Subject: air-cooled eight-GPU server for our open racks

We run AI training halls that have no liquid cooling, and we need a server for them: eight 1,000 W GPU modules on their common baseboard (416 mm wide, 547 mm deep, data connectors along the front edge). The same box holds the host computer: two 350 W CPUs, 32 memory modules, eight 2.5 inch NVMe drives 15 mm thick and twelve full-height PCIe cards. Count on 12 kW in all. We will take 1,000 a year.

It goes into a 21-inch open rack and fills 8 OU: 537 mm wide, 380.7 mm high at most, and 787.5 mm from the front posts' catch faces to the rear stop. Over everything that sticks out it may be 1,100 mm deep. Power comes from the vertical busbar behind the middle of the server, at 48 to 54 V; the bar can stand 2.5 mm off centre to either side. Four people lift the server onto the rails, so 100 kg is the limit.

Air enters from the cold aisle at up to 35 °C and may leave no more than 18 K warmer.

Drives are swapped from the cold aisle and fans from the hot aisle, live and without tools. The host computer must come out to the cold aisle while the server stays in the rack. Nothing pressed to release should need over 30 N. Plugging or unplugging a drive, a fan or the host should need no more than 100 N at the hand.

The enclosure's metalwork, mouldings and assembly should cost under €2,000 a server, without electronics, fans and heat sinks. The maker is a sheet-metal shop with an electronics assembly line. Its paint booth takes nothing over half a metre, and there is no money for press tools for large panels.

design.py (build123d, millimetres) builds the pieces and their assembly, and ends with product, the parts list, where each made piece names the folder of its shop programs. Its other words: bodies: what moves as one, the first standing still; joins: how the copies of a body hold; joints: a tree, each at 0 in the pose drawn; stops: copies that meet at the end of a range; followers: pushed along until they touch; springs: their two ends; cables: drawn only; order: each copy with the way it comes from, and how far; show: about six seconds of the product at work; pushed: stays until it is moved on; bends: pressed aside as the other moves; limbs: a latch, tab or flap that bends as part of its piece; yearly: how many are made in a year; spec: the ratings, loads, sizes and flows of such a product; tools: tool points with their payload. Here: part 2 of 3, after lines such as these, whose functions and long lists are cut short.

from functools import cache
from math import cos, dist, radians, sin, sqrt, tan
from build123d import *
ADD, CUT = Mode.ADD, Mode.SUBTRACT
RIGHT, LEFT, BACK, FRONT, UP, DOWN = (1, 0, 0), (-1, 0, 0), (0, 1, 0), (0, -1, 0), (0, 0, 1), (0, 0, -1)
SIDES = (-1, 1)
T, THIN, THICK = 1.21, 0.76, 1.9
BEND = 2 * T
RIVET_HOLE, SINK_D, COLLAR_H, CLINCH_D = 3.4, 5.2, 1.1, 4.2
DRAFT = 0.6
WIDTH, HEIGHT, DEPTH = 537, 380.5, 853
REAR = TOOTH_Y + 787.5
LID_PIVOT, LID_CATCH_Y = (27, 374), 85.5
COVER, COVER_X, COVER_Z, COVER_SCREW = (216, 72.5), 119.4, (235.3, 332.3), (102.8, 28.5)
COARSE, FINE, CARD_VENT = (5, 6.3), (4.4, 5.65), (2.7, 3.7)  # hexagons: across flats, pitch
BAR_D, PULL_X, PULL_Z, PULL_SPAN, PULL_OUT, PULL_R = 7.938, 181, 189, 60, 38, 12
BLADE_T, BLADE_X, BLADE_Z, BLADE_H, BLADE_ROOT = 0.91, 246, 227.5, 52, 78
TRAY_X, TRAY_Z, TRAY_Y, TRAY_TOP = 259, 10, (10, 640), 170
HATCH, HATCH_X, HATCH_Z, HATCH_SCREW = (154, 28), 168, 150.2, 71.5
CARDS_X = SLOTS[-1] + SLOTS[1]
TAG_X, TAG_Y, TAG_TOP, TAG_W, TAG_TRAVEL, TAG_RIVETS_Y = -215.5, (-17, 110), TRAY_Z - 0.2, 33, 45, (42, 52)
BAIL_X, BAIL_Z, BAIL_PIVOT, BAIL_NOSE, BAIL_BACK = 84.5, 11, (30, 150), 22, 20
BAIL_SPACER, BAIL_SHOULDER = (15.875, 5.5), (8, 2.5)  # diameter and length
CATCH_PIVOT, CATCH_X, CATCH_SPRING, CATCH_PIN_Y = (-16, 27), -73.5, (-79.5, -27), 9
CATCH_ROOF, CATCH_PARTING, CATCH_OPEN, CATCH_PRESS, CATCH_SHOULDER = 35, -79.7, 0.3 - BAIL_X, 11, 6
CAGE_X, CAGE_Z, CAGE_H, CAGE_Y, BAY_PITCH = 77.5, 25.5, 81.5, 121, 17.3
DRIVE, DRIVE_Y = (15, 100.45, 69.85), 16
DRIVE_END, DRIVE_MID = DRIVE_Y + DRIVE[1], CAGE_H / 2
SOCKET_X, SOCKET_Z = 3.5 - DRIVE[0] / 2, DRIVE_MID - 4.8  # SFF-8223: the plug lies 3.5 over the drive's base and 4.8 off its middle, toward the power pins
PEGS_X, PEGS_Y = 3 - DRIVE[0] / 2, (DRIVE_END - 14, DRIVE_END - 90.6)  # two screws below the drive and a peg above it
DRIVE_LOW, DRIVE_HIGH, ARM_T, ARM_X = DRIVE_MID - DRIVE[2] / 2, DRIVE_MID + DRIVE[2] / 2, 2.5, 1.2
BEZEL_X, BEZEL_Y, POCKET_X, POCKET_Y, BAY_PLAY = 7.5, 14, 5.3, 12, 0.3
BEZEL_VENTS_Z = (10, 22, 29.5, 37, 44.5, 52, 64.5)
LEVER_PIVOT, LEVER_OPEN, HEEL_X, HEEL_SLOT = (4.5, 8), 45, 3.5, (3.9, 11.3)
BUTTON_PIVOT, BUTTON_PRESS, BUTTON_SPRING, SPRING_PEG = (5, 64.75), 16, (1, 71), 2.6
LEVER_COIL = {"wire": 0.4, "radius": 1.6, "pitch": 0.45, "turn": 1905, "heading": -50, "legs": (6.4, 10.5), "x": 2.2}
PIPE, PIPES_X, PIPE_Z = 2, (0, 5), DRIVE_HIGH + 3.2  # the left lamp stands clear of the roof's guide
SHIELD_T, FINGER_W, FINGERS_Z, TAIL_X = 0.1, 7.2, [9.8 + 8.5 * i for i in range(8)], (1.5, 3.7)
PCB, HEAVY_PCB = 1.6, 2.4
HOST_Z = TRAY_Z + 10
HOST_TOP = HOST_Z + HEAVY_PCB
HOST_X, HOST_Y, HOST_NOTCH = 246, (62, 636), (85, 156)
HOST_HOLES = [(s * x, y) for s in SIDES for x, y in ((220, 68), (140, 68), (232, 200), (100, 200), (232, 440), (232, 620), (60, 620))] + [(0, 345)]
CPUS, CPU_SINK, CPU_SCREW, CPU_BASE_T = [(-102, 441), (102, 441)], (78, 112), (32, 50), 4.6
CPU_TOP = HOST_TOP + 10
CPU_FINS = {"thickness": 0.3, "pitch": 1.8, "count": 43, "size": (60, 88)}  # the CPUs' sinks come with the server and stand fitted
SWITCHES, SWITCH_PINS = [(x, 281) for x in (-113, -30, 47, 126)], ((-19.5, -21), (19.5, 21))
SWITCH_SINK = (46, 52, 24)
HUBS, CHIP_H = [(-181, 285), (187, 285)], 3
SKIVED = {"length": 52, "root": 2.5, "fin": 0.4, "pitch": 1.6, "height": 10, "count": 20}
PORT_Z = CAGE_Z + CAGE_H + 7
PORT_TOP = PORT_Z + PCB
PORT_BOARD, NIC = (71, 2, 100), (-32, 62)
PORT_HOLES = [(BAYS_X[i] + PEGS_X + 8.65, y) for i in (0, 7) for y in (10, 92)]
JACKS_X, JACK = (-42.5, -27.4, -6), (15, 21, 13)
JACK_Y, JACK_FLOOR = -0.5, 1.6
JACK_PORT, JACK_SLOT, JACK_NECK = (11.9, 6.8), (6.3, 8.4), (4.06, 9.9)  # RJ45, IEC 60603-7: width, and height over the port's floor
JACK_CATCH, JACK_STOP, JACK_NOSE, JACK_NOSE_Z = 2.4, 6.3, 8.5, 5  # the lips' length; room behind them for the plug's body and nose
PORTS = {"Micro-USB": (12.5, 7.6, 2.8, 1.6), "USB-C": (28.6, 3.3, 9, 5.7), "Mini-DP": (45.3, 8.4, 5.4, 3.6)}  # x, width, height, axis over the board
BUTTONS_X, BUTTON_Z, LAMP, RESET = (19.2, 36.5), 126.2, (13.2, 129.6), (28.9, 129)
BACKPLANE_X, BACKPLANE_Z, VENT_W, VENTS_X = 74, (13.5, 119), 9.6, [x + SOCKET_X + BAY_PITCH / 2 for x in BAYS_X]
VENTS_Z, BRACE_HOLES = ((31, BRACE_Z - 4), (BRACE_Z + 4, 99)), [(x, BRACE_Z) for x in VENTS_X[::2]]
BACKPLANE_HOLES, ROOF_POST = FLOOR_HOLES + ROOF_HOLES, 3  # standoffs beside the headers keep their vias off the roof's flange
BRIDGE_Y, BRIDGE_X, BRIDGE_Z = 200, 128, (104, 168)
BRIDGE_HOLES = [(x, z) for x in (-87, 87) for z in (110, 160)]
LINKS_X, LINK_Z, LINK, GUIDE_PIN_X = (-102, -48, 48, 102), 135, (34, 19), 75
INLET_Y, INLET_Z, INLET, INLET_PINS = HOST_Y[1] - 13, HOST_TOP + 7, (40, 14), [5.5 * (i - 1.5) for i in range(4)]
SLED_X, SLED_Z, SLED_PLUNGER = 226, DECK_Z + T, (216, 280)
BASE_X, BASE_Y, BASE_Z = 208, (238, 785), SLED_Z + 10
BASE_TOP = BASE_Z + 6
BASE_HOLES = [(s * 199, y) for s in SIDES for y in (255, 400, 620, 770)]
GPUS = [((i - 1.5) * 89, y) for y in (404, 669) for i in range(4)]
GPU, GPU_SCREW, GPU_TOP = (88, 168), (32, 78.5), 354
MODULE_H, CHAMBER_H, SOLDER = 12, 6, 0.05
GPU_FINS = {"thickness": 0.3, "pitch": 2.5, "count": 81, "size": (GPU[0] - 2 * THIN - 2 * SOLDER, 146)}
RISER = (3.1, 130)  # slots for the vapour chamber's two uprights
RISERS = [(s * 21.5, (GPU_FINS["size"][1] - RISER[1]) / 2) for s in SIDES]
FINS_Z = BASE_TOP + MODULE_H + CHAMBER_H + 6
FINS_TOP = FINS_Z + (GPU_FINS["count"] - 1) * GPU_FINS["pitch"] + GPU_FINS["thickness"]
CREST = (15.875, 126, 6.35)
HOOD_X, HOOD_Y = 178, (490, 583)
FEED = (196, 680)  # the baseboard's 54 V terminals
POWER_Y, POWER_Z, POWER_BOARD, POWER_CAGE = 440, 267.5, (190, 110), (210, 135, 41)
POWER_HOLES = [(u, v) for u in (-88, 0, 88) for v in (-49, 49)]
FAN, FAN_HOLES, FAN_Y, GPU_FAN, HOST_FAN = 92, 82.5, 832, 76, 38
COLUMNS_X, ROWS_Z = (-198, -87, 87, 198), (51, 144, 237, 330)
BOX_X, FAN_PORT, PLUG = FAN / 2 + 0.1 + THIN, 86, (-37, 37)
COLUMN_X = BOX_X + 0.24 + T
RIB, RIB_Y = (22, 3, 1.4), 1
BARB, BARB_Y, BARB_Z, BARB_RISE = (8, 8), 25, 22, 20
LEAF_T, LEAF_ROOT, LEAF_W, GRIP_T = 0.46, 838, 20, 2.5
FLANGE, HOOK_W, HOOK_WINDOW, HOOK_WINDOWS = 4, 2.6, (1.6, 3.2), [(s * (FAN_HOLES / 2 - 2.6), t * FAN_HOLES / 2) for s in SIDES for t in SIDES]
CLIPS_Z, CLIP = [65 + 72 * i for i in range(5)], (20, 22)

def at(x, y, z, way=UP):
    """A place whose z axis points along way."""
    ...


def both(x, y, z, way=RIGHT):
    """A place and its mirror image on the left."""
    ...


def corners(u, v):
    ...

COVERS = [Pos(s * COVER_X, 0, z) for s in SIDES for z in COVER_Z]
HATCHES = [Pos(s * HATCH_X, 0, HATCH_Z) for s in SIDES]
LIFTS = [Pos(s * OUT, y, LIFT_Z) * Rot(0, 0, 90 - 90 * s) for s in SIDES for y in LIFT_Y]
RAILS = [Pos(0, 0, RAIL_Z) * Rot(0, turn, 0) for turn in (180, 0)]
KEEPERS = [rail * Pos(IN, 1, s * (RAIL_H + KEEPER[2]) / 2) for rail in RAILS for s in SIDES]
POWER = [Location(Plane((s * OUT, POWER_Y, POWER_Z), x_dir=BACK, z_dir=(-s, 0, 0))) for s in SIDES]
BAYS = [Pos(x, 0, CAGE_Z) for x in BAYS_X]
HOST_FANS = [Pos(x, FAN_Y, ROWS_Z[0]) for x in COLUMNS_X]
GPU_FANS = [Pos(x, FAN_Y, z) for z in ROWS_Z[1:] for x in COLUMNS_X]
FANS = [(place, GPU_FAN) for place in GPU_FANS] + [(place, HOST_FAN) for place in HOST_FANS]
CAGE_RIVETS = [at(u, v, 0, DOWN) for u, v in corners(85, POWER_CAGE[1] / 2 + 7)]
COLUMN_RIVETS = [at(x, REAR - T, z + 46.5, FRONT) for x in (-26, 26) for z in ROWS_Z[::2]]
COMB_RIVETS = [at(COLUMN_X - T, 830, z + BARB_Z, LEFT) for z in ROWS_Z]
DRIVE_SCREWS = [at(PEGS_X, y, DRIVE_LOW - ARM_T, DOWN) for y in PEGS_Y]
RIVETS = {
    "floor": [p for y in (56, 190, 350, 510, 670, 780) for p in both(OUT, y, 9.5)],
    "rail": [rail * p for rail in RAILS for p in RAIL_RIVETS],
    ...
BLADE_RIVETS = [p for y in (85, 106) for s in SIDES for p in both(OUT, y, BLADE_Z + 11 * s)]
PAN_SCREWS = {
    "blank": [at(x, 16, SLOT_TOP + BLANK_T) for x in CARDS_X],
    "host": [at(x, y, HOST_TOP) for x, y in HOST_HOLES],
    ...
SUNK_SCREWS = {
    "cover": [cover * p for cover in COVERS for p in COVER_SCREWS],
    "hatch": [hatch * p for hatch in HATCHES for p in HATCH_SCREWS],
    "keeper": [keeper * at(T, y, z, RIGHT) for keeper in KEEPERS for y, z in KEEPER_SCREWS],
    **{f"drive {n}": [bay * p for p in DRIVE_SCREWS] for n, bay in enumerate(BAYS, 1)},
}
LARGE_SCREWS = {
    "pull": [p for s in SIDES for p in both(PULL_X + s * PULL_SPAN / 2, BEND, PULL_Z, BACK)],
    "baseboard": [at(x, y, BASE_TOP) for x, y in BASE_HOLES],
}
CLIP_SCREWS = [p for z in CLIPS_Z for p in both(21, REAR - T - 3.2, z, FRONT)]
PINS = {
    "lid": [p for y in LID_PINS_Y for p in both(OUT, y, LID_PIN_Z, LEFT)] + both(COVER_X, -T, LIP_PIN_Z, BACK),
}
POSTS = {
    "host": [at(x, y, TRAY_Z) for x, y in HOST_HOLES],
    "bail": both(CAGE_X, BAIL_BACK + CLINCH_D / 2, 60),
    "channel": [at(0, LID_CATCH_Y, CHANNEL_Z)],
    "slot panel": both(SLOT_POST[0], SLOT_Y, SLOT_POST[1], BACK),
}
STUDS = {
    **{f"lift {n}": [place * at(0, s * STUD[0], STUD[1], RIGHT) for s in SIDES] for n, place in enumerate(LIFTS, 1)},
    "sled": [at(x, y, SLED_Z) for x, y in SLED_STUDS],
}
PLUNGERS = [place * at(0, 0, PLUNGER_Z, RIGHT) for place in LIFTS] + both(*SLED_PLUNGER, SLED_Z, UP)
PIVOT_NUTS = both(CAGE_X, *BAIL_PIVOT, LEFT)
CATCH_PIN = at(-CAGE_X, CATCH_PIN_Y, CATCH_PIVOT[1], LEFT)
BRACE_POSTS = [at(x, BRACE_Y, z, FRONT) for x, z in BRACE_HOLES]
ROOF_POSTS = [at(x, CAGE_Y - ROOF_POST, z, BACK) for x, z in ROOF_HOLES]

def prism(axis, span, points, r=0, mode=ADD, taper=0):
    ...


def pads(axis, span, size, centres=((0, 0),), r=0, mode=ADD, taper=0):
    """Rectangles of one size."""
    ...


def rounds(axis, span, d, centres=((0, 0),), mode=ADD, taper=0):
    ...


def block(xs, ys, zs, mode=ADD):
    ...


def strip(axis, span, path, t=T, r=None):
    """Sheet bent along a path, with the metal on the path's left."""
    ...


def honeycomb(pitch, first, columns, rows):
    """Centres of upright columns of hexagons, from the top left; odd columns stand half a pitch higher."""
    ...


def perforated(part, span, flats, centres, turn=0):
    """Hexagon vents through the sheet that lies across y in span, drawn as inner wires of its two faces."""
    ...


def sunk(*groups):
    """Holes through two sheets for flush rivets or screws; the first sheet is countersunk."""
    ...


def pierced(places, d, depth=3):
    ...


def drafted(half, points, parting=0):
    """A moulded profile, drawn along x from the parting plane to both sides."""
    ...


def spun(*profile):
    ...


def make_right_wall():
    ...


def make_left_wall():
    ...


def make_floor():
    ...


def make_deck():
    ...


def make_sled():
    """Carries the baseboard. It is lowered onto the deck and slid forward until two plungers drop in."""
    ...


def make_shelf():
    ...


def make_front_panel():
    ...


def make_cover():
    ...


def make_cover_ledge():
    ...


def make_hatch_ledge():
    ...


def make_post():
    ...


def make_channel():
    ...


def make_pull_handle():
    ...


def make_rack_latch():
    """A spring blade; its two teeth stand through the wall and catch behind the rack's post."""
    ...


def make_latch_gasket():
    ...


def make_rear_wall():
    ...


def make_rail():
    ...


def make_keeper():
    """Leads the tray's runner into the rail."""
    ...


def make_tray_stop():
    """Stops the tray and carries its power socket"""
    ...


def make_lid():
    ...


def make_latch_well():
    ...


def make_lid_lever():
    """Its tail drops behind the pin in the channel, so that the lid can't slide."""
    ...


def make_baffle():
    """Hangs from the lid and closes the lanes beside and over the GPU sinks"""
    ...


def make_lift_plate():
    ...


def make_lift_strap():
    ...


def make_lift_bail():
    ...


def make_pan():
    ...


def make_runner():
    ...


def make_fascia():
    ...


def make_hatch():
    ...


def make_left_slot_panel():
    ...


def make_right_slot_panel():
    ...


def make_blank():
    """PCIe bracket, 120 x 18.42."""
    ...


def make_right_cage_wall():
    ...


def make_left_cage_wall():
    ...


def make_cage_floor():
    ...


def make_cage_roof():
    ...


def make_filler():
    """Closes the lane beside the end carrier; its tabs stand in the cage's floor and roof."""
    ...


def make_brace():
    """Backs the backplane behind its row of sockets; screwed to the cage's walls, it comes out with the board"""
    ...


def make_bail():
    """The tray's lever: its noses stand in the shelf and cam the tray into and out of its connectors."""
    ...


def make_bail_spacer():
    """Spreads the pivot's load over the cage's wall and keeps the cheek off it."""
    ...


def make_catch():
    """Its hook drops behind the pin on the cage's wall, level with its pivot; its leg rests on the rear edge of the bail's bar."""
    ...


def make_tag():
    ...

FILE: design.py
# Drive carriers, about the middle of the bay's floor at the front
def carrier_hollows():
    """What the mould's slide forms: the pocket for lever and button, the vents, two lamp windows and the spring's peg."""
    top = PIPE_Z - 2.4
    with BuildPart() as hollows:
        pads("y", (0, POCKET_Y), (2 * POCKET_X, 2 * top), taper=DRAFT)
        rounds("y", (POCKET_Y, POCKET_Y - 3), SPRING_PEG, [(0, BUTTON_SPRING[1])], CUT)
        pads("y", (POCKET_Y, BEZEL_Y), (9, 6), [(0, z) for z in BEZEL_VENTS_Z])
        pads("y", (0, BEZEL_Y), (PIPE + 0.4, PIPE + 0.4), [(x, PIPE_Z) for x in PIPES_X], taper=DRAFT)
    return hollows.part


def carrier_screw_holes():
    """What the mould's two side pins form."""
    with BuildPart() as hole:
        spun((0, -ARM_T), (RIVET_HOLE / 2 - 0.05, -ARM_T), (RIVET_HOLE / 2, (RIVET_HOLE - SINK_D) / 2), (SINK_D / 2, 0), (SINK_D / 2 + 0.5, 30), (0, 30))
    return copies(hole.part, DRIVE_SCREWS)


def rib(span, start, end):
    """Runs between the lips of a guide; its pointed tail finds them."""
    prism("z", span, [(PEGS_X + s * x, y) for s in SIDES for x, y in ((1.25, start), (1.25, end - 5), (0.3, end))[::s]])


def make_carrier():
    hollows, holes, roof, (rear, front) = carrier_hollows(), carrier_screw_holes(), DRIVE_HIGH + 0.2, PEGS_Y
    low, high = BAY_PLAY, CAGE_H - BAY_PLAY
    with BuildPart() as carrier:
        drafted(BEZEL_X, [(0, 4.8), (5.5, low), (BEZEL_Y, low), (BEZEL_Y, high), (0, high)], PEGS_X)
        for s, t in corners(1, 1):  # room for the shield's bends
            x, y = s * BEZEL_X, BEZEL_Y / 2 * (1 + t)
            prism("z", (0, CAGE_H), [(x, y), (x - 0.35 * s, y), (x, y - 0.35 * t)], mode=CUT)
        for face, back in ((DRIVE_LOW, DRIVE_LOW - ARM_T), (roof, PIPE_Z - PIPE / 2)):
            for side in (-BEZEL_X, ARM_X):
                prism("x", (PEGS_X, side), [(POCKET_Y, face), (DRIVE_END, face), (DRIVE_END, back), (POCKET_Y, back)], taper=DRAFT)
        for run in ((POCKET_Y, front - 3), (front + 3, rear - 3), (rear + 3, DRIVE_END)):
            rib((low, DRIVE_LOW - 1), *run)
        rib((roof + 1, high), POCKET_Y, DRIVE_END)
        for edge, way in ((low, 1), (high, -1)):
            prism("x", (-BEZEL_X, 0), [(DRIVE_END - 4, edge), (DRIVE_END, edge), (DRIVE_END, edge + 1.5 * way)], mode=CUT)
        rounds("z", (roof + 0.2, DRIVE_HIGH - 1.1), 2.8, [(PEGS_X, rear)], taper=30)
        add([hollows, *holes], mode=CUT)
        rounds("x", (-BEZEL_X, BEZEL_X), 2, [LEVER_PIVOT, BUTTON_PIVOT], CUT)
    return carrier.part


def make_light_pipe():
    """Brings the activity and fault lamps from the backplane to the bezel."""
    low, start, end = PIPE_Z - PIPE / 2, 0.3, CAGE_Y - 1.8
    with BuildPart() as pipe:
        pads("z", (low, low + PIPE), (PIPE, end - start), [(x, (start + end) / 2) for x in PIPES_X])
        pads("z", (low, low + 1.2), (PIPES_X[1] - PIPES_X[0], 2), [(sum(PIPES_X) / 2, y) for y in (32, 104)])
    return pipe.part


def make_shield():
    """Clips over the bezel. Its fingers meet the neighbour's or the filler, its tails the cage's floor and roof, its leaf the drive."""
    t, back, web, root = SHIELD_T, BEZEL_Y + SHIELD_T, (DRIVE_LOW + 0.3, DRIVE_HIGH - 0.2), 68.5
    finger = [(BEZEL_X - 0.8, -t), (BEZEL_X + t, -t), (BAY_PITCH / 2, BEZEL_Y / 2), (BEZEL_X + t, back)]
    tail = [(BEZEL_Y, 7), (BEZEL_Y, 4), (BEZEL_Y + 7, -t), (BEZEL_Y + 13, 3)]  # sprung out, its tip still stands clear over the heel's slot
    with BuildPart() as shield:
        block((1.2 - BEZEL_X, BEZEL_X - 1.2), (BEZEL_Y, back), web)
        for z in FINGERS_Z:
            strip("z", (z - FINGER_W / 2, z + FINGER_W / 2), [*finger, *[(-x, y) for x, y in finger[::-1]]], t, 4 * t)
        for path in (tail, [(y, CAGE_H - z) for y, z in tail[::-1]]):
            strip("x", TAIL_X, path, t, 6 * t)
        block((-4, 1), (BEZEL_Y, back), (root, CAGE_H), CUT)
        block((-BEZEL_X, -4), (BEZEL_Y, back), (FINGERS_Z[-1] + FINGER_W / 2, CAGE_H), CUT)
        strip("x", (-3.3, 0.3), [(back, root - 0.5), (back, root + 1), (DRIVE_Y, web[1] - 0.5)], t, 6 * t)
        pads("y", (BEZEL_Y, back), (4, 5), [(x, z) for x in (-2.55, 2.55) for z in BEZEL_VENTS_Z], r=0.5, mode=CUT)
    return shield.part


def hub(centre, right=POCKET_X - 0.3):
    for end in (0.3 - POCKET_X, right):
        rounds("x", (0, end), 5, [centre], taper=DRAFT)
    rounds("x", (-BEZEL_X, BEZEL_X), 2.2, [centre], CUT)


def lever_vents():
    with BuildPart() as vents:
        pads("y", (-4.5, 4.5), (3.2, 5.4), [(x, 19 + 7 * i) for x in (-2.15, 2.15) for i in range(6)], taper=DRAFT)
    return vents.part


def make_drive_lever():
    """Its heel draws the drive in by the slot in the cage's floor, its toe pushes it out by the cage's lip; its tongue stands behind the button's lip."""
    vents, heel, wide = lever_vents(), HEEL_SLOT[0] + 0.05, BEZEL_X - 0.2
    with BuildPart() as lever:
        drafted(5, [(-4, 12.5), (4, 12.5), (4, 17), (0.5, 58), (-0.2, 64.5), (-1.4, 65.5), (-2, 65.5), (-2, 63.6), (-4, 63.6)])
        drafted(wide, [(-4, -0.1), (-2.5, -0.1), (-1, 3), (-2, 6), (-1, 9.5), (-1, 14), (-3.8, 15), (-5.2, 10)])
        prism("y", (-3.8, -1.2), [(-wide, 13), (wide, 13), (wide, 17), (4.8, 21), (-4.8, 21), (-wide, 17)])
        drafted(HEEL_X, [(heel, -1.7), (5.4, -1.7), (8.2, 1.1), (8.2, 3), (6.5, 6), (heel, 6)])
        prism("x", (-1.5, 1.5), [(-3, 4), (5, 4), (6.5, 8), (3.5, 13), (-3, 13)])
        hub(LEVER_PIVOT, LEVER_COIL["x"] - 0.4)
        add(vents, mode=CUT)
    return lever.part


def lever_spring_path():
    """Tip, the coil's two ends, tip: one leg lies on the lever, the other on the back of the bezel's pocket."""
    _, r, pitch, turn, heading, legs, x = LEVER_COIL.values()
    ways = [Vector(0, cos(radians(a)), sin(radians(a))) for a in (heading, heading + turn)]
    start, end = (Vector(u, *LEVER_PIVOT) + way.cross(Vector(RIGHT)) * r for u, way in zip((x, x + pitch * turn / 360), ways))
    return start - ways[0] * legs[0], start, end, end + ways[1] * legs[1]


def make_lever_spring():
    (tip, start, end, other), wire, r = lever_spring_path(), LEVER_COIL["wire"], LEVER_COIL["radius"]
    with BuildPart() as spring:
        for d, mode in ((2 * r + 1.1 * wire, ADD), (2 * r - 1.1 * wire, CUT)):
            rounds("x", (start.X - 0.55 * wire, end.X + 0.55 * wire), d, [LEVER_PIVOT], mode)
        for a, b in ((start, tip), (end, other)):
            with BuildSketch(Plane(a, z_dir=b - a)) as section:
                Circle(wire / 2)
            extrude(section.sketch, (b - a).length)
    return spring.part


def make_drive_button():
    """Its lip holds the lever level with its pivot; its tail rests on the back of the bezel's pocket."""
    (seat, z), wide = BUTTON_SPRING, BEZEL_X - 0.2
    with BuildPart() as button:
        drafted(wide, [(-4.5, 68), (-2.3, 68), (-2.85, 74), (-4.5, 74)])
        prism("y", (-4.4, -2.6), [(-wide, 69), (-wide, 68), (-4.8, 65.8), (4.8, 65.8), (wide, 68), (wide, 69)])
        drafted(5, [(-4.5, 65.7), (-2.6, 64), (-2.2, 64), (-2.2, 69), (-4.5, 69)])
        prism("x", (-1.8, 1.8), [(-3, 66.2), (3, 66.2), (4, 63), (10.5, 58), (POCKET_Y, 58), (POCKET_Y, 60), (6.5, 66.5), (seat, 68.5), (seat, z + 2), (-3, z + 2)])
        rounds("y", (seat, seat + 2), SPRING_PEG, [(0, z)])
        hub(BUTTON_PIVOT)
    return button.part


def coil(outer, wire, length):
    with BuildPart() as spring:
        rounds("z", (0, length), outer)
        rounds("z", (0, length), outer - 2 * wire, mode=CUT)
    return spring.part


BUTTON_COIL = {"outer": 4, "wire": 0.5, "length": POCKET_Y - BUTTON_SPRING[0]}
CATCH_COIL = {"outer": 6, "wire": 0.7, "length": CATCH_ROOF - BAIL_Z - THICK}


def make_button_spring():
    return coil(**BUTTON_COIL)


def make_catch_spring():
    return coil(**CATCH_COIL)


# Heat sinks
def zipper(size, thickness, pitch, count, risers=()):
    """Plates stacked along z, locked by flanges on their two x edges; more flanges lie against the risers."""
    height = (count - 1) * pitch + thickness
    with BuildPart() as gap:
        pads("z", (thickness, pitch), (size[0] - 2 * thickness, size[1]))
        if risers:
            pads("z", (0, pitch), (RISER[0] + 2 * thickness, RISER[1]), risers, mode=CUT)
    with BuildPart() as stack:
        pads("z", (0, height), size)
        with Locations(*[(0, 0, i * pitch) for i in range(count - 1)]):
            add(gap.part, mode=CUT)
        if risers:
            pads("z", (0, height), RISER, risers, mode=CUT)
    return stack.part


def make_gpu_fins():
    return zipper(**GPU_FINS, risers=RISERS)

def make_cpu_fins():
    return zipper(**CPU_FINS)

def make_gpu_shroud():
    half, low = GPU[0] / 2, FINS_Z - 4
    with BuildPart() as shroud:
        strip("y", (-GPU[1] / 2, GPU[1] / 2), [(half, low), (half, GPU_TOP), (-half, GPU_TOP), (-half, low)], THIN)
        pads("z", (GPU_TOP - THIN, GPU_TOP), (76, 130), r=4, mode=CUT)
        pads("x", (-half, half), (126, 20), [(0, GPU_TOP - 18)], r=4, mode=CUT)
    return shroud.part


def make_gpu_crest():
    with BuildPart() as crest:
        pads("z", (0, CREST[2]), CREST[:2])
    return crest.part


def make_hood():
    """Leads the air from the front row of sinks over the link switches to the rear row."""
    foot = BASE_TOP + THIN
    with BuildPart() as hood:
        strip("y", HOOD_Y, [(HOOD_X + 14, foot), (HOOD_X, foot), (HOOD_X, GPU_TOP), (-HOOD_X, GPU_TOP), (-HOOD_X, foot), (-HOOD_X - 14, foot)], THIN)
        pierced(PAN_SCREWS["hood"], RIVET_HOLE)
    return hood.part


def make_cpu_sink_base():
    with BuildPart() as base:
        pads("z", (0, CPU_BASE_T), CPU_SINK, r=3)
        rounds("z", (0, CPU_BASE_T), 3.4, corners(*CPU_SCREW), CUT)
    return base.part


def switch_sink_section():
    wide, _, high = SWITCH_SINK
    teeth = [p for i in range(3, -4, -1) for p in ((4.9 * i + 0.8, 3), (4.9 * i + 0.6, high), (4.9 * i - 0.6, high), (4.9 * i - 0.8, 3))]
    return [(-wide / 2, 0), (wide / 2, 0), (wide / 2, 3), *teeth, (-wide / 2, 3)]


def make_switch_sink():
    with BuildPart() as sink:
        prism("y", (-SWITCH_SINK[1] / 2, SWITCH_SINK[1] / 2), switch_sink_section())
        rounds("z", (0, 3), 4.2, SWITCH_PINS, CUT)
    return sink.part


def make_copper_sink():
    long, root, fin, pitch, high, count = SKIVED.values()
    with BuildPart() as sink:
        pads("z", (0, root), (count * pitch, long))
        pads("z", (root, root + high), (fin, long), [((i + 0.5 - count / 2) * pitch, 0) for i in range(count)])
    return sink.part


# Boards, bare, each from z = 0 up
def board(outline, holes, thickness):
    with BuildPart() as pcb:
        prism("z", (0, thickness), outline, r=1)
        rounds("z", (0, thickness), 3.2, holes, CUT)
    return pcb.part


def rectangle(us, vs):
    return [(us[0], vs[0]), (us[1], vs[0]), (us[1], vs[1]), (us[0], vs[1])]


HOST_OUTLINE = [(-HOST_X, HOST_Y[0]), (-HOST_NOTCH[0], HOST_Y[0]), (-HOST_NOTCH[0], HOST_NOTCH[1]), HOST_NOTCH, (HOST_NOTCH[0], HOST_Y[0]),
                (HOST_X, HOST_Y[0]), (HOST_X, HOST_Y[1]), (-HOST_X, HOST_Y[1])]
PUSH_PINS = [(x + u, y + v) for x, y in SWITCHES for u, v in SWITCH_PINS]
PORT_OUTLINE = rectangle((-PORT_BOARD[0], PORT_BOARD[0]), PORT_BOARD[1:])
BACKPLANE_OUTLINE = rectangle((-BACKPLANE_X, BACKPLANE_X), BACKPLANE_Z)
BRIDGE_OUTLINE = rectangle((-BRIDGE_X, BRIDGE_X), BRIDGE_Z)
POWER_OUTLINE = rectangle(*[(-side / 2, side / 2) for side in POWER_BOARD])


def make_motherboard():
    with BuildPart() as pcb:
        add(board(HOST_OUTLINE, HOST_HOLES + PUSH_PINS, HEAVY_PCB))
        rounds("z", (0, HEAVY_PCB), 2, [(x, INLET_Y) for x in INLET_PINS], CUT)
    return pcb.part


def make_port_board():
    return board(PORT_OUTLINE, PORT_HOLES, PCB)


def make_backplane():
    with BuildPart() as pcb:
        add(board(BACKPLANE_OUTLINE, BACKPLANE_HOLES + BRACE_HOLES, PCB))
        for low, high in VENTS_Z:
            pads("z", (0, PCB), (VENT_W, high - low), [(x, (low + high) / 2) for x in VENTS_X], r=1, mode=CUT)
    return pcb.part


def make_bridge_board():
    return board(BRIDGE_OUTLINE, BRIDGE_HOLES, HEAVY_PCB)


def make_power_board():
    return board(POWER_OUTLINE, POWER_HOLES, HEAVY_PCB)


def make_power_cage():
    """Over a power board, from the wall's outer face; open at both ends for air and cables."""
    long, wide, deep = POWER_CAGE
    half = wide / 2
    with BuildPart() as cage:
        strip("x", (-long / 2, long / 2), [(half + 13, BEND), (half, BEND), (half, deep), (-half, deep), (-half, BEND), (-half - 13, BEND)])
        pads("z", (deep - T, deep), (12, 12), [(20 * i, 20 * j - 10) for i in range(-4, 5) for j in range(-2, 4)], mode=CUT)
        sunk(CAGE_RIVETS)
    return cage.part


# Fan bays and modules; a module stands about the middle of its fan's inlet
def make_fan_column():
    low, high, span = ROWS_Z[0] - FAN / 2 - 0.4 - T, ROWS_Z[-1] + FAN / 2 + 0.4 + T, (REAR, REAR + T)
    with BuildPart() as column:
        strip("z", (low + BEND, high - BEND), [(-COLUMN_X, DEPTH), (-COLUMN_X, REAR), (COLUMN_X, REAR), (COLUMN_X, DEPTH)])
        strip("x", (BEND - COLUMN_X, COLUMN_X - BEND), [(FAN_Y + 2, high), (REAR, high), (REAR, low), (FAN_Y + 2, low)])
        rounds("y", span, FAN_PORT, [(0, z) for z in ROWS_Z], CUT)
        pads("y", span, (9, 9), [(PLUG[0], z + PLUG[1]) for z in ROWS_Z], mode=CUT)
        pads("x", (-COLUMN_X, COLUMN_X), (2 * (DEPTH - FAN_Y - RIB_Y) + RIB[0] + 2.3, RIB[1] + 2.7), [(DEPTH, z) for z in ROWS_Z], mode=CUT)
        sunk(COLUMN_RIVETS, COMB_RIVETS)
    return column.part


def leaf_tips():
    return [(z + BARB_Z, FAN_Y + depth + 3) for z, depth in zip(ROWS_Z, (HOST_FAN, GPU_FAN, GPU_FAN, GPU_FAN))]


def make_fan_latch():
    """One spring finger for each module of a column; a window in it takes the module's barb."""
    with BuildPart() as comb:
        block((COLUMN_X, COLUMN_X + LEAF_T), (822, LEAF_ROOT), (ROWS_Z[0] + BARB_Z - LEAF_W / 2, ROWS_Z[-1] + BARB_Z + LEAF_W / 2))
        for z, tip in leaf_tips():
            strip("z", (z - LEAF_W / 2, z + LEAF_W / 2), [(COLUMN_X + 3.5, tip + 7), (COLUMN_X, tip), (COLUMN_X, 822)], LEAF_T, 4 * LEAF_T)
        pads("x", (COLUMN_X, COLUMN_X + LEAF_T), (BARB[1] + 1, BARB[0] + 1), [(FAN_Y + BARB_Y + BARB[1] / 2 - 0.5, z) for z, _ in leaf_tips()], mode=CUT)
        sunk(COMB_RIVETS)
    return comb.part


def fan_box(depth):
    """Guard and sides of a module; a rib on each side runs in the column's slot."""
    back, half, (long, wide, high) = depth + THIN, FAN / 2 - 0.5, RIB
    field = honeycomb(COARSE[1], (-7 * COARSE[1] * sqrt(3) / 2, 6 * COARSE[1]), 15, 14)
    with BuildPart() as box:
        strip("z", (-half, half), [(BOX_X, -16), (BOX_X, back), (-BOX_X, back), (-BOX_X, -16)], THIN)
        for s in SIDES:
            for face, mode in ((BOX_X, ADD), (BOX_X - THIN, CUT)):
                pads("x", (s * face, s * (face + high)), (long + 2 * high, wide + 2 * high), [(RIB_Y, 0)], high + 1, mode, 45)
        span, rise = (BARB_Z - BARB[0] / 2, BARB_Z + BARB[0] / 2), radians(BARB_RISE)
        block((BOX_X - THIN, BOX_X), (BARB_Y, BARB_Y + BARB[1]), span, CUT)
        root = Vector(BOX_X - THIN / 2, BARB_Y)
        tip, side = root + Vector(sin(rise), cos(rise)) * BARB[1], Vector(cos(rise), -sin(rise)) * THIN / 2
        prism("z", span, [(BOX_X - THIN, BARB_Y), (BOX_X, BARB_Y), tip + side, tip - side])
        rounds("y", (depth, back), 5.8, corners(FAN_HOLES / 2, FAN_HOLES / 2), CUT)
    return perforated(box.part, (depth, back), COARSE[0], [(x, z) for x, z in field if x * x + z * z < 42 ** 2])


def make_gpu_fan_box():
    return fan_box(GPU_FAN)


def make_host_fan_box():
    return fan_box(HOST_FAN)


def make_fan_grip():
    """Rim and pull fin behind the guard; four hooks snap through the guard into the fan's holes"""
    catch, tip = -THIN - FLANGE, -THIN - FLANGE - 2.5
    hook = [(-0.5, 0), (-1.8, 0), (-1.8, catch), (-2.5, catch), (-1.4, tip), (-0.7, tip)]
    with BuildPart() as grip:
        for s in SIDES:
            prism("z", (-FAN / 2, FAN / 2), [(s * (FAN_HOLES / 2 + u), y) for u, y in hook])
        pads("y", (0, tip), (FAN, HOOK_W), [(0, s * FAN_HOLES / 2) for s in SIDES], mode=Mode.INTERSECT, taper=DRAFT)
        pads("y", (0, GRIP_T), (FAN - 1, FAN - 1), r=3)
        rounds("y", (0, GRIP_T), FAN_PORT, mode=CUT)
        pads("y", (0, 14), (GRIP_T, FAN - 3), taper=DRAFT)
        pads("y", (0, GRIP_T), HOOK_WINDOW, HOOK_WINDOWS, mode=CUT)
    return grip.part


# Bought units
def fan_frame(depth):
    with BuildPart() as frame:
        rounds("y", (0, depth), FAN - 0.4)
        for y in range(0, depth, HOST_FAN):
            pads("y", (y, y + FLANGE), (FAN, FAN), r=4)
            pads("y", (y + HOST_FAN - FLANGE, y + HOST_FAN), (FAN, FAN), r=4)
        pads("y", (0, depth), (FAN, 24))
        pads("y", (0, depth), (24, FAN))
        rounds("y", (0, depth), 88, mode=CUT)
        rounds("y", (0, depth), 4.5, corners(FAN_HOLES / 2, FAN_HOLES / 2), CUT)
        pads("y", (depth - 3, depth), (90, 3))
        pads("y", (depth - 3, depth), (3, 90))
        rounds("y", (depth - 3, depth), 42)
        rounds("y", (6, depth), 8)
        for s in SIDES:
            prism("z", (-FAN / 2, FAN / 2), [(s * (FAN / 2 - 0.6), depth), (s * FAN / 2, depth), (s * FAN / 2, depth - 0.6)], mode=CUT)
        pads("y", (-16, 0), (4.6, 4.6), [PLUG])
    return frame.part


def fan_rotor(depth):
    with BuildPart() as rotor:
        rounds("y", (2, depth - 3.2), 42)
        for y in range(18, depth, HOST_FAN):
            with Locations(*[Pos(0, y, 0) * Rot(0, 72 * i, 0) * Pos(30, 0, 0) * Rot(45, 0, 0) for i in range(5)]):
                Box(24, 1.5, 28)
        rounds("y", (5.8, depth), 8.1, mode=CUT)
    return rotor.part


def make_fan_socket():
    with BuildPart() as socket:
        pads("y", (REAR - T - 7, REAR - T), (13, 13))
        pads("y", (REAR - T, REAR + 9), (8.8, 8.8))
        pads("y", (REAR + T, REAR + T + 3), (10, 7), taper=10)
        pads("y", (REAR + 2, REAR + 9), (5, 5), mode=CUT)
        pads("y", (REAR + 9, REAR + 7.5), (7.8, 7.8), mode=CUT, taper=43)
    return socket.part


def make_busbar_clip():
    """Open rack 48 V clip; it floats on two shoulder screws."""
    face = REAR - T
    with BuildPart() as clip:
        pads("y", (face - 3, face), (54, CLIP[1] + 6), r=3)
        pads("y", (face - 16, REAR + 5), CLIP)
        for s in SIDES:
            prism("z", (-CLIP[1] / 2, CLIP[1] / 2), [(s * x, REAR + y) for x, y in ((3, 5), (9, 5), (9, 18), (7, 22), (5, 22), (3, 17))])
        pads("y", (face - 3, face), (10, 8), [(-21, 0), (21, 0)], r=2, mode=CUT)
    return clip.part


def make_baseboard():
    """Stiffener, link switches, retimer sinks, lifting brackets and connectors, as the unit is sold."""
    top, front = BASE_TOP, BASE_Y[0]
    with BuildPart() as base:
        block((-BASE_X, BASE_X), BASE_Y, (BASE_Z, top))
        pads("z", (top, top + 26), (LINK[0] + 5, 24), [(x, front + 12) for x in LINKS_X])
        pads("z", (top, top + 22), (12, 26), [(s * GUIDE_PIN_X, front + 13) for s in SIDES])
        pads("y", (front, front + 8), (LINK[0] + 0.4, LINK[1] + 0.4), [(x, LINK_Z) for x in LINKS_X], mode=CUT)
        pads("y", (front, front + 1.5), (LINK[0] + 3.4, LINK[1] + 3.4), [(x, LINK_Z) for x in LINKS_X], mode=CUT, taper=44)
        rounds("y", (front, front + 20), 5.2, [(s * GUIDE_PIN_X, LINK_Z) for s in SIDES], CUT)
        pads("z", (top, top + 22), (138, 40), [(-102, 292), (102, 292)])
        pads("z", (top, top + 20), (1.5, 34), [(5 * i, 283) for i in range(-5, 6)])
        middle = sum(HOOD_Y) / 2
        pads("z", (top, top + 18), (130, 80), [(-88, middle), (88, middle)])
        pads("z", (top, top + 120), (1, 80), [(s * 88 + 12 * i, middle) for s in SIDES for i in range(-5, 6)])
        for y in (GPUS[0][1] - GPU[1] / 2 - 9, GPUS[-1][1] + GPU[1] / 2 + 9):
            pads("z", (top, GPU_TOP), (24, 12), [(0, y)])
            pads("z", (GPU_TOP - 3, GPU_TOP), (166, 16), [(0, y)], r=2)
        pads("z", (top, top + 16), (16, 40), [(s * FEED[0], FEED[1]) for s in SIDES])
        rounds("z", (BASE_Z, top), 4.5, BASE_HOLES, CUT)
        rounds("z", (BASE_Z, top), 3, BASE_THREADS, CUT)
    return base.part


BASE_THREADS = [(x + u, y + v) for x, y in GPUS for u, v in corners(*GPU_SCREW)] + [(p.position.X, p.position.Y) for p in PAN_SCREWS["hood"]]


def make_gpu_module():
    with BuildPart() as module:
        pads("z", (0, MODULE_H), (GPU[0] - 2, GPU[1] - 2), r=2)
        rounds("z", (0, MODULE_H), 3.4, corners(*GPU_SCREW), CUT)
    return module.part


def make_vapour_chamber():
    with BuildPart() as chamber:
        pads("z", (0, CHAMBER_H), (GPU[0] - 2, GPU[1] - 2), r=2)
        top = FINS_TOP - BASE_TOP - MODULE_H
        pads("z", (0, top), [side - 2 * SOLDER for side in RISER], RISERS)
        pads("z", (top, top + 3), (2.4, 4), [(x, 24 * i) for x, _ in RISERS for i in range(-2, 3)])
        rounds("z", (0, CHAMBER_H), 3.4, corners(*GPU_SCREW), CUT)
    return chamber.part


def make_cpu_socket():
    with BuildPart() as socket:
        pads("z", (0, 6), CPU_SINK, r=2)
        rounds("z", (6, 10), 7, corners(*CPU_SCREW))
        pads("z", (6, 8), (60, 81))
        pads("z", (6, 8), (56.7, 77.7), mode=CUT)
        rounds("z", (1, 10), 3, corners(*CPU_SCREW), CUT)
    return socket.part


def chip(wide, long, high=CHIP_H):
    with BuildPart() as package:
        pads("z", (0, high), (wide, long))
    return package.part


def make_drive():
    wide, long, high = DRIVE
    with BuildPart() as drive:
        pads("y", (DRIVE_Y, DRIVE_END), (wide, high), [(0, DRIVE_MID)])
        rounds("z", (DRIVE_LOW, DRIVE_LOW + 4), 3, [(PEGS_X, y) for y in PEGS_Y], CUT)
        rounds("z", (DRIVE_HIGH, DRIVE_HIGH - 4), 2.5, [(PEGS_X, y) for y in PEGS_Y], CUT)
        pads("y", (DRIVE_END - 5, DRIVE_END), (7, 44), [(SOCKET_X, SOCKET_Z)], mode=CUT)
        pads("y", (DRIVE_END - 5, DRIVE_END), (1.2, 36), [(SOCKET_X, SOCKET_Z)])
    return drive.part


def make_drive_socket():
    mouth = DRIVE_END - 4.6
    with BuildPart() as socket:
        pads("y", (mouth, CAGE_Y), (5, 42), [(SOCKET_X, SOCKET_Z)])
        pads("y", (mouth, DRIVE_END + 0.4), (1.5, 36.4), [(SOCKET_X, SOCKET_Z)], mode=CUT)
        pads("y", (mouth, mouth + 1.4), (4.3, 39.2), [(SOCKET_X, SOCKET_Z)], mode=CUT, taper=44)
    return socket.part


def make_jack():
    """Takes an RJ45 plug of 11.68 x 6.6, latch up; the latch's shoulders, 6.1 wide, spring out behind the lips beside the neck."""
    wide, long, high = JACK
    catch, half = JACK_Y + JACK_CATCH, JACK_SLOT[0] / 2
    with BuildPart() as jack:
        pads("y", (JACK_Y, JACK_Y + long), (wide, high), [(0, high / 2)])
        for size in (JACK_PORT, JACK_SLOT, JACK_NECK):
            pads("y", (JACK_Y, catch + JACK_STOP), size, [(0, JACK_FLOOR + size[1] / 2)], mode=CUT)
        block((-half, half), (catch, catch + JACK_NOSE), (JACK_FLOOR + JACK_NOSE_Z, JACK_FLOOR + JACK_NECK[1]), CUT)  # for shoulders and nose
    return jack.part


def port(name):
    _, wide, high, z = PORTS[name]
    with BuildPart() as socket:
        pads("y", (-0.3, 10), (wide, high), [(0, z)], r=1)
        block((-wide / 2, wide / 2), (3, 10), (0, z))
        pads("y", (-0.3, 6), (wide - 0.7, high - 0.7), [(0, z)], r=0.7, mode=CUT)
        pads("y", (1, 6), (max(wide - 2.6, 0.6), max(high - 3.6, 0.6)), [(0, z)])
    return socket.part


def on_stalk(d, z, front):
    """A button or lamp that looks through the fascia from a holder on the port board."""
    with BuildPart() as unit:
        block((-d / 2 - 0.3, d / 2 + 0.3), (11, 17), (0, z - PORT_TOP + d / 2 + 0.3))
        rounds("y", (front, 11), d, [(0, z - PORT_TOP)])
    return unit.part


def make_link_plug():
    with BuildPart() as plug:
        pads("y", (BRIDGE_Y + HEAVY_PCB, BASE_Y[0] + 7.5), LINK, [(0, LINK_Z)])
    return plug.part


def make_guide_pin():
    long = BASE_Y[0] + 18 - BRIDGE_Y - HEAVY_PCB
    with BuildPart() as pin:
        spun((0, 0), (4, 0), (4, 6), (2.5, 6), (2.5, long - 5), (0.4, long), (0, long))
    return pin.part


def make_power_plug():
    with BuildPart() as plug:
        pads("y", (HOST_Y[1] - 24, TRAY_Y[1] + 10), INLET, [(0, INLET_Z)])
    return plug.part


def make_power_socket():
    face, (wide, high) = TRAY_Y[1] + T, INLET
    with BuildPart() as socket:
        pads("y", (face, face + 2), (wide + 30, high + 7), [(0, INLET_Z)])
        pads("y", (face, face + 26), (wide + 7, high + 7), [(0, INLET_Z)])
        pads("y", (face, face + 12), (wide + 0.4, high + 0.4), [(0, INLET_Z)], mode=CUT)
        pads("y", (face, face + 2), (wide + 4.4, high + 4.4), [(0, INLET_Z)], mode=CUT, taper=44)
        pierced(PAN_SCREWS["inlet"], RIVET_HOLE)
    return socket.part


# Fasteners, along z, with the face that bears on z = 0
def turned(*profile):
    with BuildPart() as part:
        spun(*profile)
    return part.part


def rivet(grip):
    return turned((0.7, 0), (2.6, 0), (1.65, -0.95), (1.65, -grip), (2.3, -grip), (2.3, -grip - 1.4), (0.7, -grip - 1.4))


def screw(d, length, head, shoulder=(0, 0)):
    """Cross-recessed; head is its diameter and height, which is 0 if it is countersunk."""
    wide, high = head
    crown = [(0, high), (0.3 * wide, high), (wide / 2, 0.45 * high), (wide / 2, 0)] if high else [(0, 0), (wide / 2, 0)]
    neck = [(shoulder[0] / 2, 0), (shoulder[0] / 2, -shoulder[1])] if shoulder[0] else []
    with BuildPart() as part:
        spun(*crown, *neck, (d / 2, -shoulder[1] if high else (d - wide) / 2), (d / 2, -length), (0, -length))
        for size in ((0.9 * d, 0.7), (0.7, 0.9 * d)):
            pads("z", (high - 1, high), size, mode=CUT)
    return part.part


def spring_screw(length):
    return turned((0, 10), (3.5, 10), (3.5, 8), (3, 8), (3, 0), (1.5, 0), (1.5, -length), (0, -length))


def standoff(d, outer, length):
    return turned((d / 2, 0), (outer / 2, 0), (outer / 2, length), (d / 2, length))


def pin(d, length):
    return turned((0, -length / 2), (d / 2, -length / 2), (d / 2, length / 2), (0, length / 2))


def make_plunger_body():
    return turned((2.05, 0), (3.2, 0), (3.2, THICK), (4.5, THICK), (4.5, 7), (2.05, 7))


def make_plunger_knob():
    return turned((0, -2), (2, -2), (2, 7), (5, 7), (5, 12), (4, 13), (0, 13))

def make_keyhole_stud():
    neck = -T - 0.2
    return turned((0, THICK), (2.5, THICK), (2.5, neck), (4, neck), (4, neck - 1.5), (0, neck - 1.5))

def make_tag_rivet():
    return turned((0, T + 1), (2.5, T + 1), (2.5, T), (1.65, T), (1.65, 0), (2, 0), (2, -2), (4, -2), (4, -3), (0, -3))


def make_push_pin():
    seat = CHIP_H + 3
    return turned((0, seat + 4), (3, seat + 4), (3, seat), (1.5, seat), (1.5, -HEAVY_PCB), (1.95, -HEAVY_PCB), (1, -5), (0, -5))


def raised(places, high):
    return [place * Pos(0, 0, high) for place in places]


def flat(groups):
    return [place for places in groups.values() for place in places]


def copies(piece, places):
    return [place * piece for place in places]


if __name__ == "__main__":
    gpus = [Pos(x, y, 0) for x, y in GPUS]
    cpus = [Pos(x, y, 0) for x, y in CPUS]
    switches = [Pos(x, y, HOST_TOP) for x, y in SWITCHES]
    turns = [Rot(0, 180, 0), Rot(0, 0, 0)]
    latches = [Pos(0, 0, BLADE_Z) * turn for turn in turns]
    columns = [Pos(x, 0, 0) for x in COLUMNS_X]
    fan_backs = [place * Pos(0, depth + THIN, 0) for place, depth in FANS]
    hubs = [Pos(x, y, HOST_TOP) for x, y in HUBS] + [Pos(*NIC, PORT_TOP)]
    cpu_stack = (CPU_FINS["count"] - 1) * CPU_FINS["pitch"] + CPU_FINS["thickness"]
    assembly = Compound(children=[
        Location() * make_floor(),  # Floor-1
        Location() * make_left_wall(),  # Left wall-1
        Location() * make_right_wall(),  # Right wall-1
        Location() * make_rear_wall(),  # Rear wall-1
        Location() * make_deck(),  # Deck-1
        Location() * make_shelf(),  # Shelf-1
        Location() * make_front_panel(),  # Front panel-1
        Location() * make_post(),  # Post-1
        Location() * make_channel(),  # Channel-1
        Location() * make_tray_stop(),  # Tray stop-1
        *copies(make_cover(), COVERS),  # Cover
        *copies(make_cover_ledge(), [p * turn * Pos(COVER_SCREW[0], 0, 0) for p in COVERS for turn in turns]),  # Cover ledge
        *copies(make_pull_handle(), [Pos(s * PULL_X, 0, PULL_Z) for s in SIDES]),  # Pull handle
        *copies(make_rack_latch(), latches),  # Rack latch
        *copies(make_latch_gasket(), latches),  # Latch gasket
        *copies(make_rail(), RAILS),  # Rail
        *copies(make_keeper(), KEEPERS),  # Keeper
        Location() * make_lid(),  # Lid-1
        Location() * make_latch_well(),  # Latch well-1
        Location() * make_lid_lever(),  # Lid lever-1
        at(0, *LID_PIVOT, RIGHT) * pin(2, 22),  # Lid lever pin-1
        Location() * make_baffle(),  # Baffle-1
        *copies(make_lift_plate(), LIFTS),  # Lift plate
        *copies(make_lift_strap(), LIFTS),  # Lift strap
        *copies(make_lift_bail(), LIFTS),  # Lift bail
        *copies(make_plunger_body(), PLUNGERS),  # Plunger body
        *copies(make_plunger_knob(), PLUNGERS),  # Plunger knob
        *copies(make_keyhole_stud(), flat(STUDS)),  # Keyhole stud
        Location() * make_sled(),  # Sled-1
        *copies(standoff(4, 7.1, 10), [at(x, y, SLED_Z) for x, y in BASE_HOLES]),  # Sled standoff
        Location() * make_baseboard(),  # Baseboard-1
        *copies(make_gpu_module(), raised(gpus, BASE_TOP)),  # GPU module
        *copies(make_vapour_chamber(), raised(gpus, BASE_TOP + MODULE_H)),  # Vapour chamber
        *copies(make_gpu_fins(), raised(gpus, FINS_Z)),  # GPU fins
        *copies(make_gpu_crest(), raised(gpus, FINS_TOP)),  # GPU crest
        *copies(make_gpu_shroud(), gpus),  # GPU shroud
        *copies(spring_screw(23), [p * Pos(x, y, BASE_TOP + MODULE_H + CHAMBER_H) for p in gpus for x, y in corners(*GPU_SCREW)]),  # GPU screw
        Location() * make_hood(),  # Hood-1
        *copies(make_power_board(), raised(POWER, 8)),  # Power board
        *copies(standoff(3, CLINCH_D, 8), [p * at(u, v, 0) for p in POWER for u, v in POWER_HOLES]),  # Power standoff
        *copies(make_power_cage(), POWER),  # Power cage
        *copies(make_busbar_clip(), [Pos(0, 0, z) for z in CLIPS_Z]),  # Busbar clip
        *copies(screw(3, 7, (13, 2), (4, 3.2)), CLIP_SCREWS),  # Clip screw
        Location() * make_power_socket(),  # Power socket-1
        *copies(make_fan_column(), columns),  # Fan column
        *copies(make_fan_latch(), columns),  # Fan latch
        *copies(rivet(T + LEAF_T), [column * p for column in columns for p in COMB_RIVETS]),  # Leaf rivet
        *copies(make_fan_socket(), [p * Pos(PLUG[0], -FAN_Y, PLUG[1]) for p, _ in FANS]),  # Fan socket
        *copies(make_gpu_fan_box(), GPU_FANS),  # GPU fan box
        *copies(fan_frame(GPU_FAN), GPU_FANS),  # GPU fan
        *copies(fan_rotor(GPU_FAN), GPU_FANS),  # GPU fan rotor
        *copies(make_host_fan_box(), HOST_FANS),  # Host fan box
        *copies(fan_frame(HOST_FAN), HOST_FANS),  # Host fan
        *copies(fan_rotor(HOST_FAN), HOST_FANS),  # Host fan rotor
        *copies(make_fan_grip(), fan_backs),  # Fan grip
        Location() * make_pan(),  # Pan-1
        *copies(make_runner(), RAILS),  # Runner
        Location() * make_fascia(),  # Fascia-1
        *copies(make_hatch(), HATCHES),  # Hatch
        *copies(make_hatch_ledge(), [Pos(0, 0, HATCH_Z) * turn * Pos(HATCH_X + HATCH_SCREW, 0, 0) for turn in turns]),  # Hatch ledge
        Location() * make_left_slot_panel(),  # Left slot panel-1
        Location() * make_right_slot_panel(),  # Right slot panel-1
        *copies(make_blank(), [Pos(x, 0, 0) for x in CARDS_X]),  # Blank
        Pos(TAG_X, 0, 0) * make_tag(),  # Tag-1
        *copies(make_tag_rivet(), [at(TAG_X, y, TRAY_Z) for y in TAG_RIVETS_Y]),  # Tag rivet
        Pos(0, 0, HOST_Z) * make_motherboard(),  # Motherboard-1
        Location() * make_power_plug(),  # Power plug-1
        *copies(make_cpu_socket(), raised(cpus, HOST_TOP)),  # CPU socket
        *copies(chip(56.5, 77.5, 4), raised(cpus, CPU_TOP - 4)),  # CPU
        *copies(make_cpu_sink_base(), raised(cpus, CPU_TOP)),  # CPU sink base
        *copies(make_cpu_fins(), [p * Pos(-cpu_stack / 2, 0, CPU_FINS["size"][0] / 2) * Rot(0, 90, 0) for p in raised(cpus, CPU_TOP + CPU_BASE_T)]),  # CPU fins
        *copies(spring_screw(11), [p * Pos(x, y, CPU_TOP + CPU_BASE_T) for p in cpus for x, y in corners(*CPU_SCREW)]),  # CPU screw
        *copies(chip(32, 32), switches),  # Switch chip
        *copies(make_switch_sink(), raised(switches, CHIP_H)),  # Switch sink
        *copies(make_push_pin(), [at(x, y, HOST_TOP) for x, y in PUSH_PINS]),  # Push pin
        *copies(chip(25, 25), hubs[:2]),  # Converter chip
        hubs[2] * chip(25, 25),  # Network chip-1
        *copies(make_copper_sink(), raised(hubs, CHIP_H)),  # Copper sink
        Pos(0, BRIDGE_Y, 0) * Rot(90, 180, 0) * make_bridge_board(),  # Bridge board-1
        *copies(make_link_plug(), [Pos(x, 0, 0) for x in LINKS_X]),  # Link plug
        *copies(make_guide_pin(), both(GUIDE_PIN_X, BRIDGE_Y + HEAVY_PCB, LINK_Z, BACK)),  # Guide pin
        Pos(0, 0, PORT_Z) * make_port_board(),  # Port board-1
        *copies(standoff(3, CLINCH_D, 7), [at(x, y, CAGE_Z + CAGE_H) for x, y in PORT_HOLES]),  # Port standoff
        *copies(make_jack(), [Pos(x, 0, PORT_TOP) for x in JACKS_X]),  # Network jack
        Pos(PORTS["Micro-USB"][0], 0, PORT_TOP) * port("Micro-USB"),  # Micro-USB socket-1
        Pos(PORTS["USB-C"][0], 0, PORT_TOP) * port("USB-C"),  # USB-C socket-1
        Pos(PORTS["Mini-DP"][0], 0, PORT_TOP) * port("Mini-DP"),  # Mini-DP socket-1
        *copies(on_stalk(5, BUTTON_Z, -1), [Pos(x, 0, PORT_TOP) for x in BUTTONS_X]),  # Push button
        Pos(LAMP[0], 0, PORT_TOP) * on_stalk(1.7, LAMP[1], 0),  # Status lamp-1
        Location() * make_left_cage_wall(),  # Left cage wall-1
        Location() * make_right_cage_wall(),  # Right cage wall-1
        Location() * make_cage_floor(),  # Cage floor-1
        Location() * make_cage_roof(),  # Cage roof-1
        Location() * make_bail(),  # Bail-1
        *copies(make_bail_spacer(), both(CAGE_X + T, *BAIL_PIVOT)),  # Bail spacer
        *copies(screw(4, 12.5, (12, 2.5), BAIL_SHOULDER), both(CAGE_X + T + BAIL_SPACER[1] + BAIL_SHOULDER[1], *BAIL_PIVOT)),  # Bail screw
        *copies(turned((2, -0.9), (2.7, -0.9), (2.7, 0), (3.95, 0), (3.95, 2), (2, 2)), PIVOT_NUTS),  # Pivot nut
        Location() * make_catch(),  # Catch-1
        at(CATCH_X + 0.2, *CATCH_PIVOT, RIGHT) * screw(4, 14, (9, 1.5), (CATCH_SHOULDER, CATCH_X + 0.2 + BAIL_X)),  # Catch screw-1
        CATCH_PIN * standoff(3, CLINCH_D, 6),  # Catch pin-1
        at(*CATCH_SPRING, BAIL_Z + THICK) * make_catch_spring(),  # Catch spring-1
        Pos(0, CAGE_Y + PCB, 0) * Rot(90, 0, 0) * make_backplane(),  # Backplane-1
        Location() * make_brace(),  # Brace-1
        *copies(standoff(3, CLINCH_D, 6), BRACE_POSTS),  # Brace standoff
        *copies(standoff(3, CLINCH_D, ROOF_POST), ROOF_POSTS),  # Roof standoff
        *copies(make_filler(), [Pos(0, 0, CAGE_Z + DRIVE_MID) * turn for turn in turns]),  # Filler
        *copies(make_drive_socket(), BAYS),  # Drive socket
        *copies(make_carrier(), BAYS),  # Carrier
        *copies(make_drive_lever(), BAYS),  # Drive lever
        *copies(make_lever_spring(), BAYS),  # Lever spring
        *copies(make_shield(), BAYS),  # Shield
        *copies(make_light_pipe(), BAYS),  # Light pipe
        *copies(make_drive_button(), BAYS),  # Drive button
        *copies(make_button_spring(), [p * at(0, *BUTTON_SPRING, BACK) for p in BAYS]),  # Button spring
        *copies(pin(2, 2 * BEZEL_X), [p * at(0, *pivot, RIGHT) for p in BAYS for pivot in (LEVER_PIVOT, BUTTON_PIVOT)]),  # Carrier pin
        *copies(make_drive(), BAYS),  # Drive
        *copies(rivet(2 * T), flat(RIVETS)),  # Rivet
        *copies(rivet(T + BLADE_T), BLADE_RIVETS),  # Blade rivet
        *copies(screw(3, 6, (5.6, 2.4)), flat(PAN_SCREWS)),  # Pan screw
        *copies(screw(4, 10, (8, 3.1)), flat(LARGE_SCREWS)),  # Large screw
        *copies(screw(3, 5, (SINK_D, 0)), flat(SUNK_SCREWS)),  # Countersunk screw
        *copies(standoff(3, CLINCH_D, 10), flat(POSTS)),  # Standoff
        *copies(standoff(3, CLINCH_D, 6), flat(PINS)),  # Lid pin
    ])


def every(piece, count):
    return [f"{piece}-{i + 1}" for i in range(count)]


def listed(piece, groups):
    """The copies of a fastener, each with its place, by group."""
    names = iter(every(piece, len(flat(groups))))
    return {group: [(next(names), place) for place in places] for group, places in groups.items()}


def names(*groups):
    return [name for group in groups for name, _ in group]


def put(copies, way=UP, travel=30, **words):
    return {"put": copies.split(", ") if isinstance(copies, str) else copies, "from": way, "travel": travel, **words}


def led(copy, *path, **words):
    return {"put": [copy], "path": path, **words}


def driven(*groups, travel=14):
    """Steps that put fasteners in along their axes."""
    ways = {}
    for name, place in [entry for group in groups for entry in group]:
        ways.setdefault(tuple(round(c) for c in Plane(place).z_dir), []).append(name)
    return [put(copies, way, travel) for way, copies in ways.items()]


def group(name, first, *steps):
    return {"group": name, "steps": [{"put": [first]}, *steps]}


def joint(name, kind, on, where, axis, span=None, **words):
    return {"name": name, "type": kind, "on": on, "moves": name, "at": tuple(where), "axis": axis, **({"range": span} if span else {}), **words}


def cable(d, colour, body, *points):
    return {"d": d, "finish": f"{colour} plastic", "through": [[body, tuple(point), way] for point, way in points]}


def on_power_board(side, spot, high):
    return (POWER[side > 0] * Pos(*spot, 8 + HEAVY_PCB + high)).position
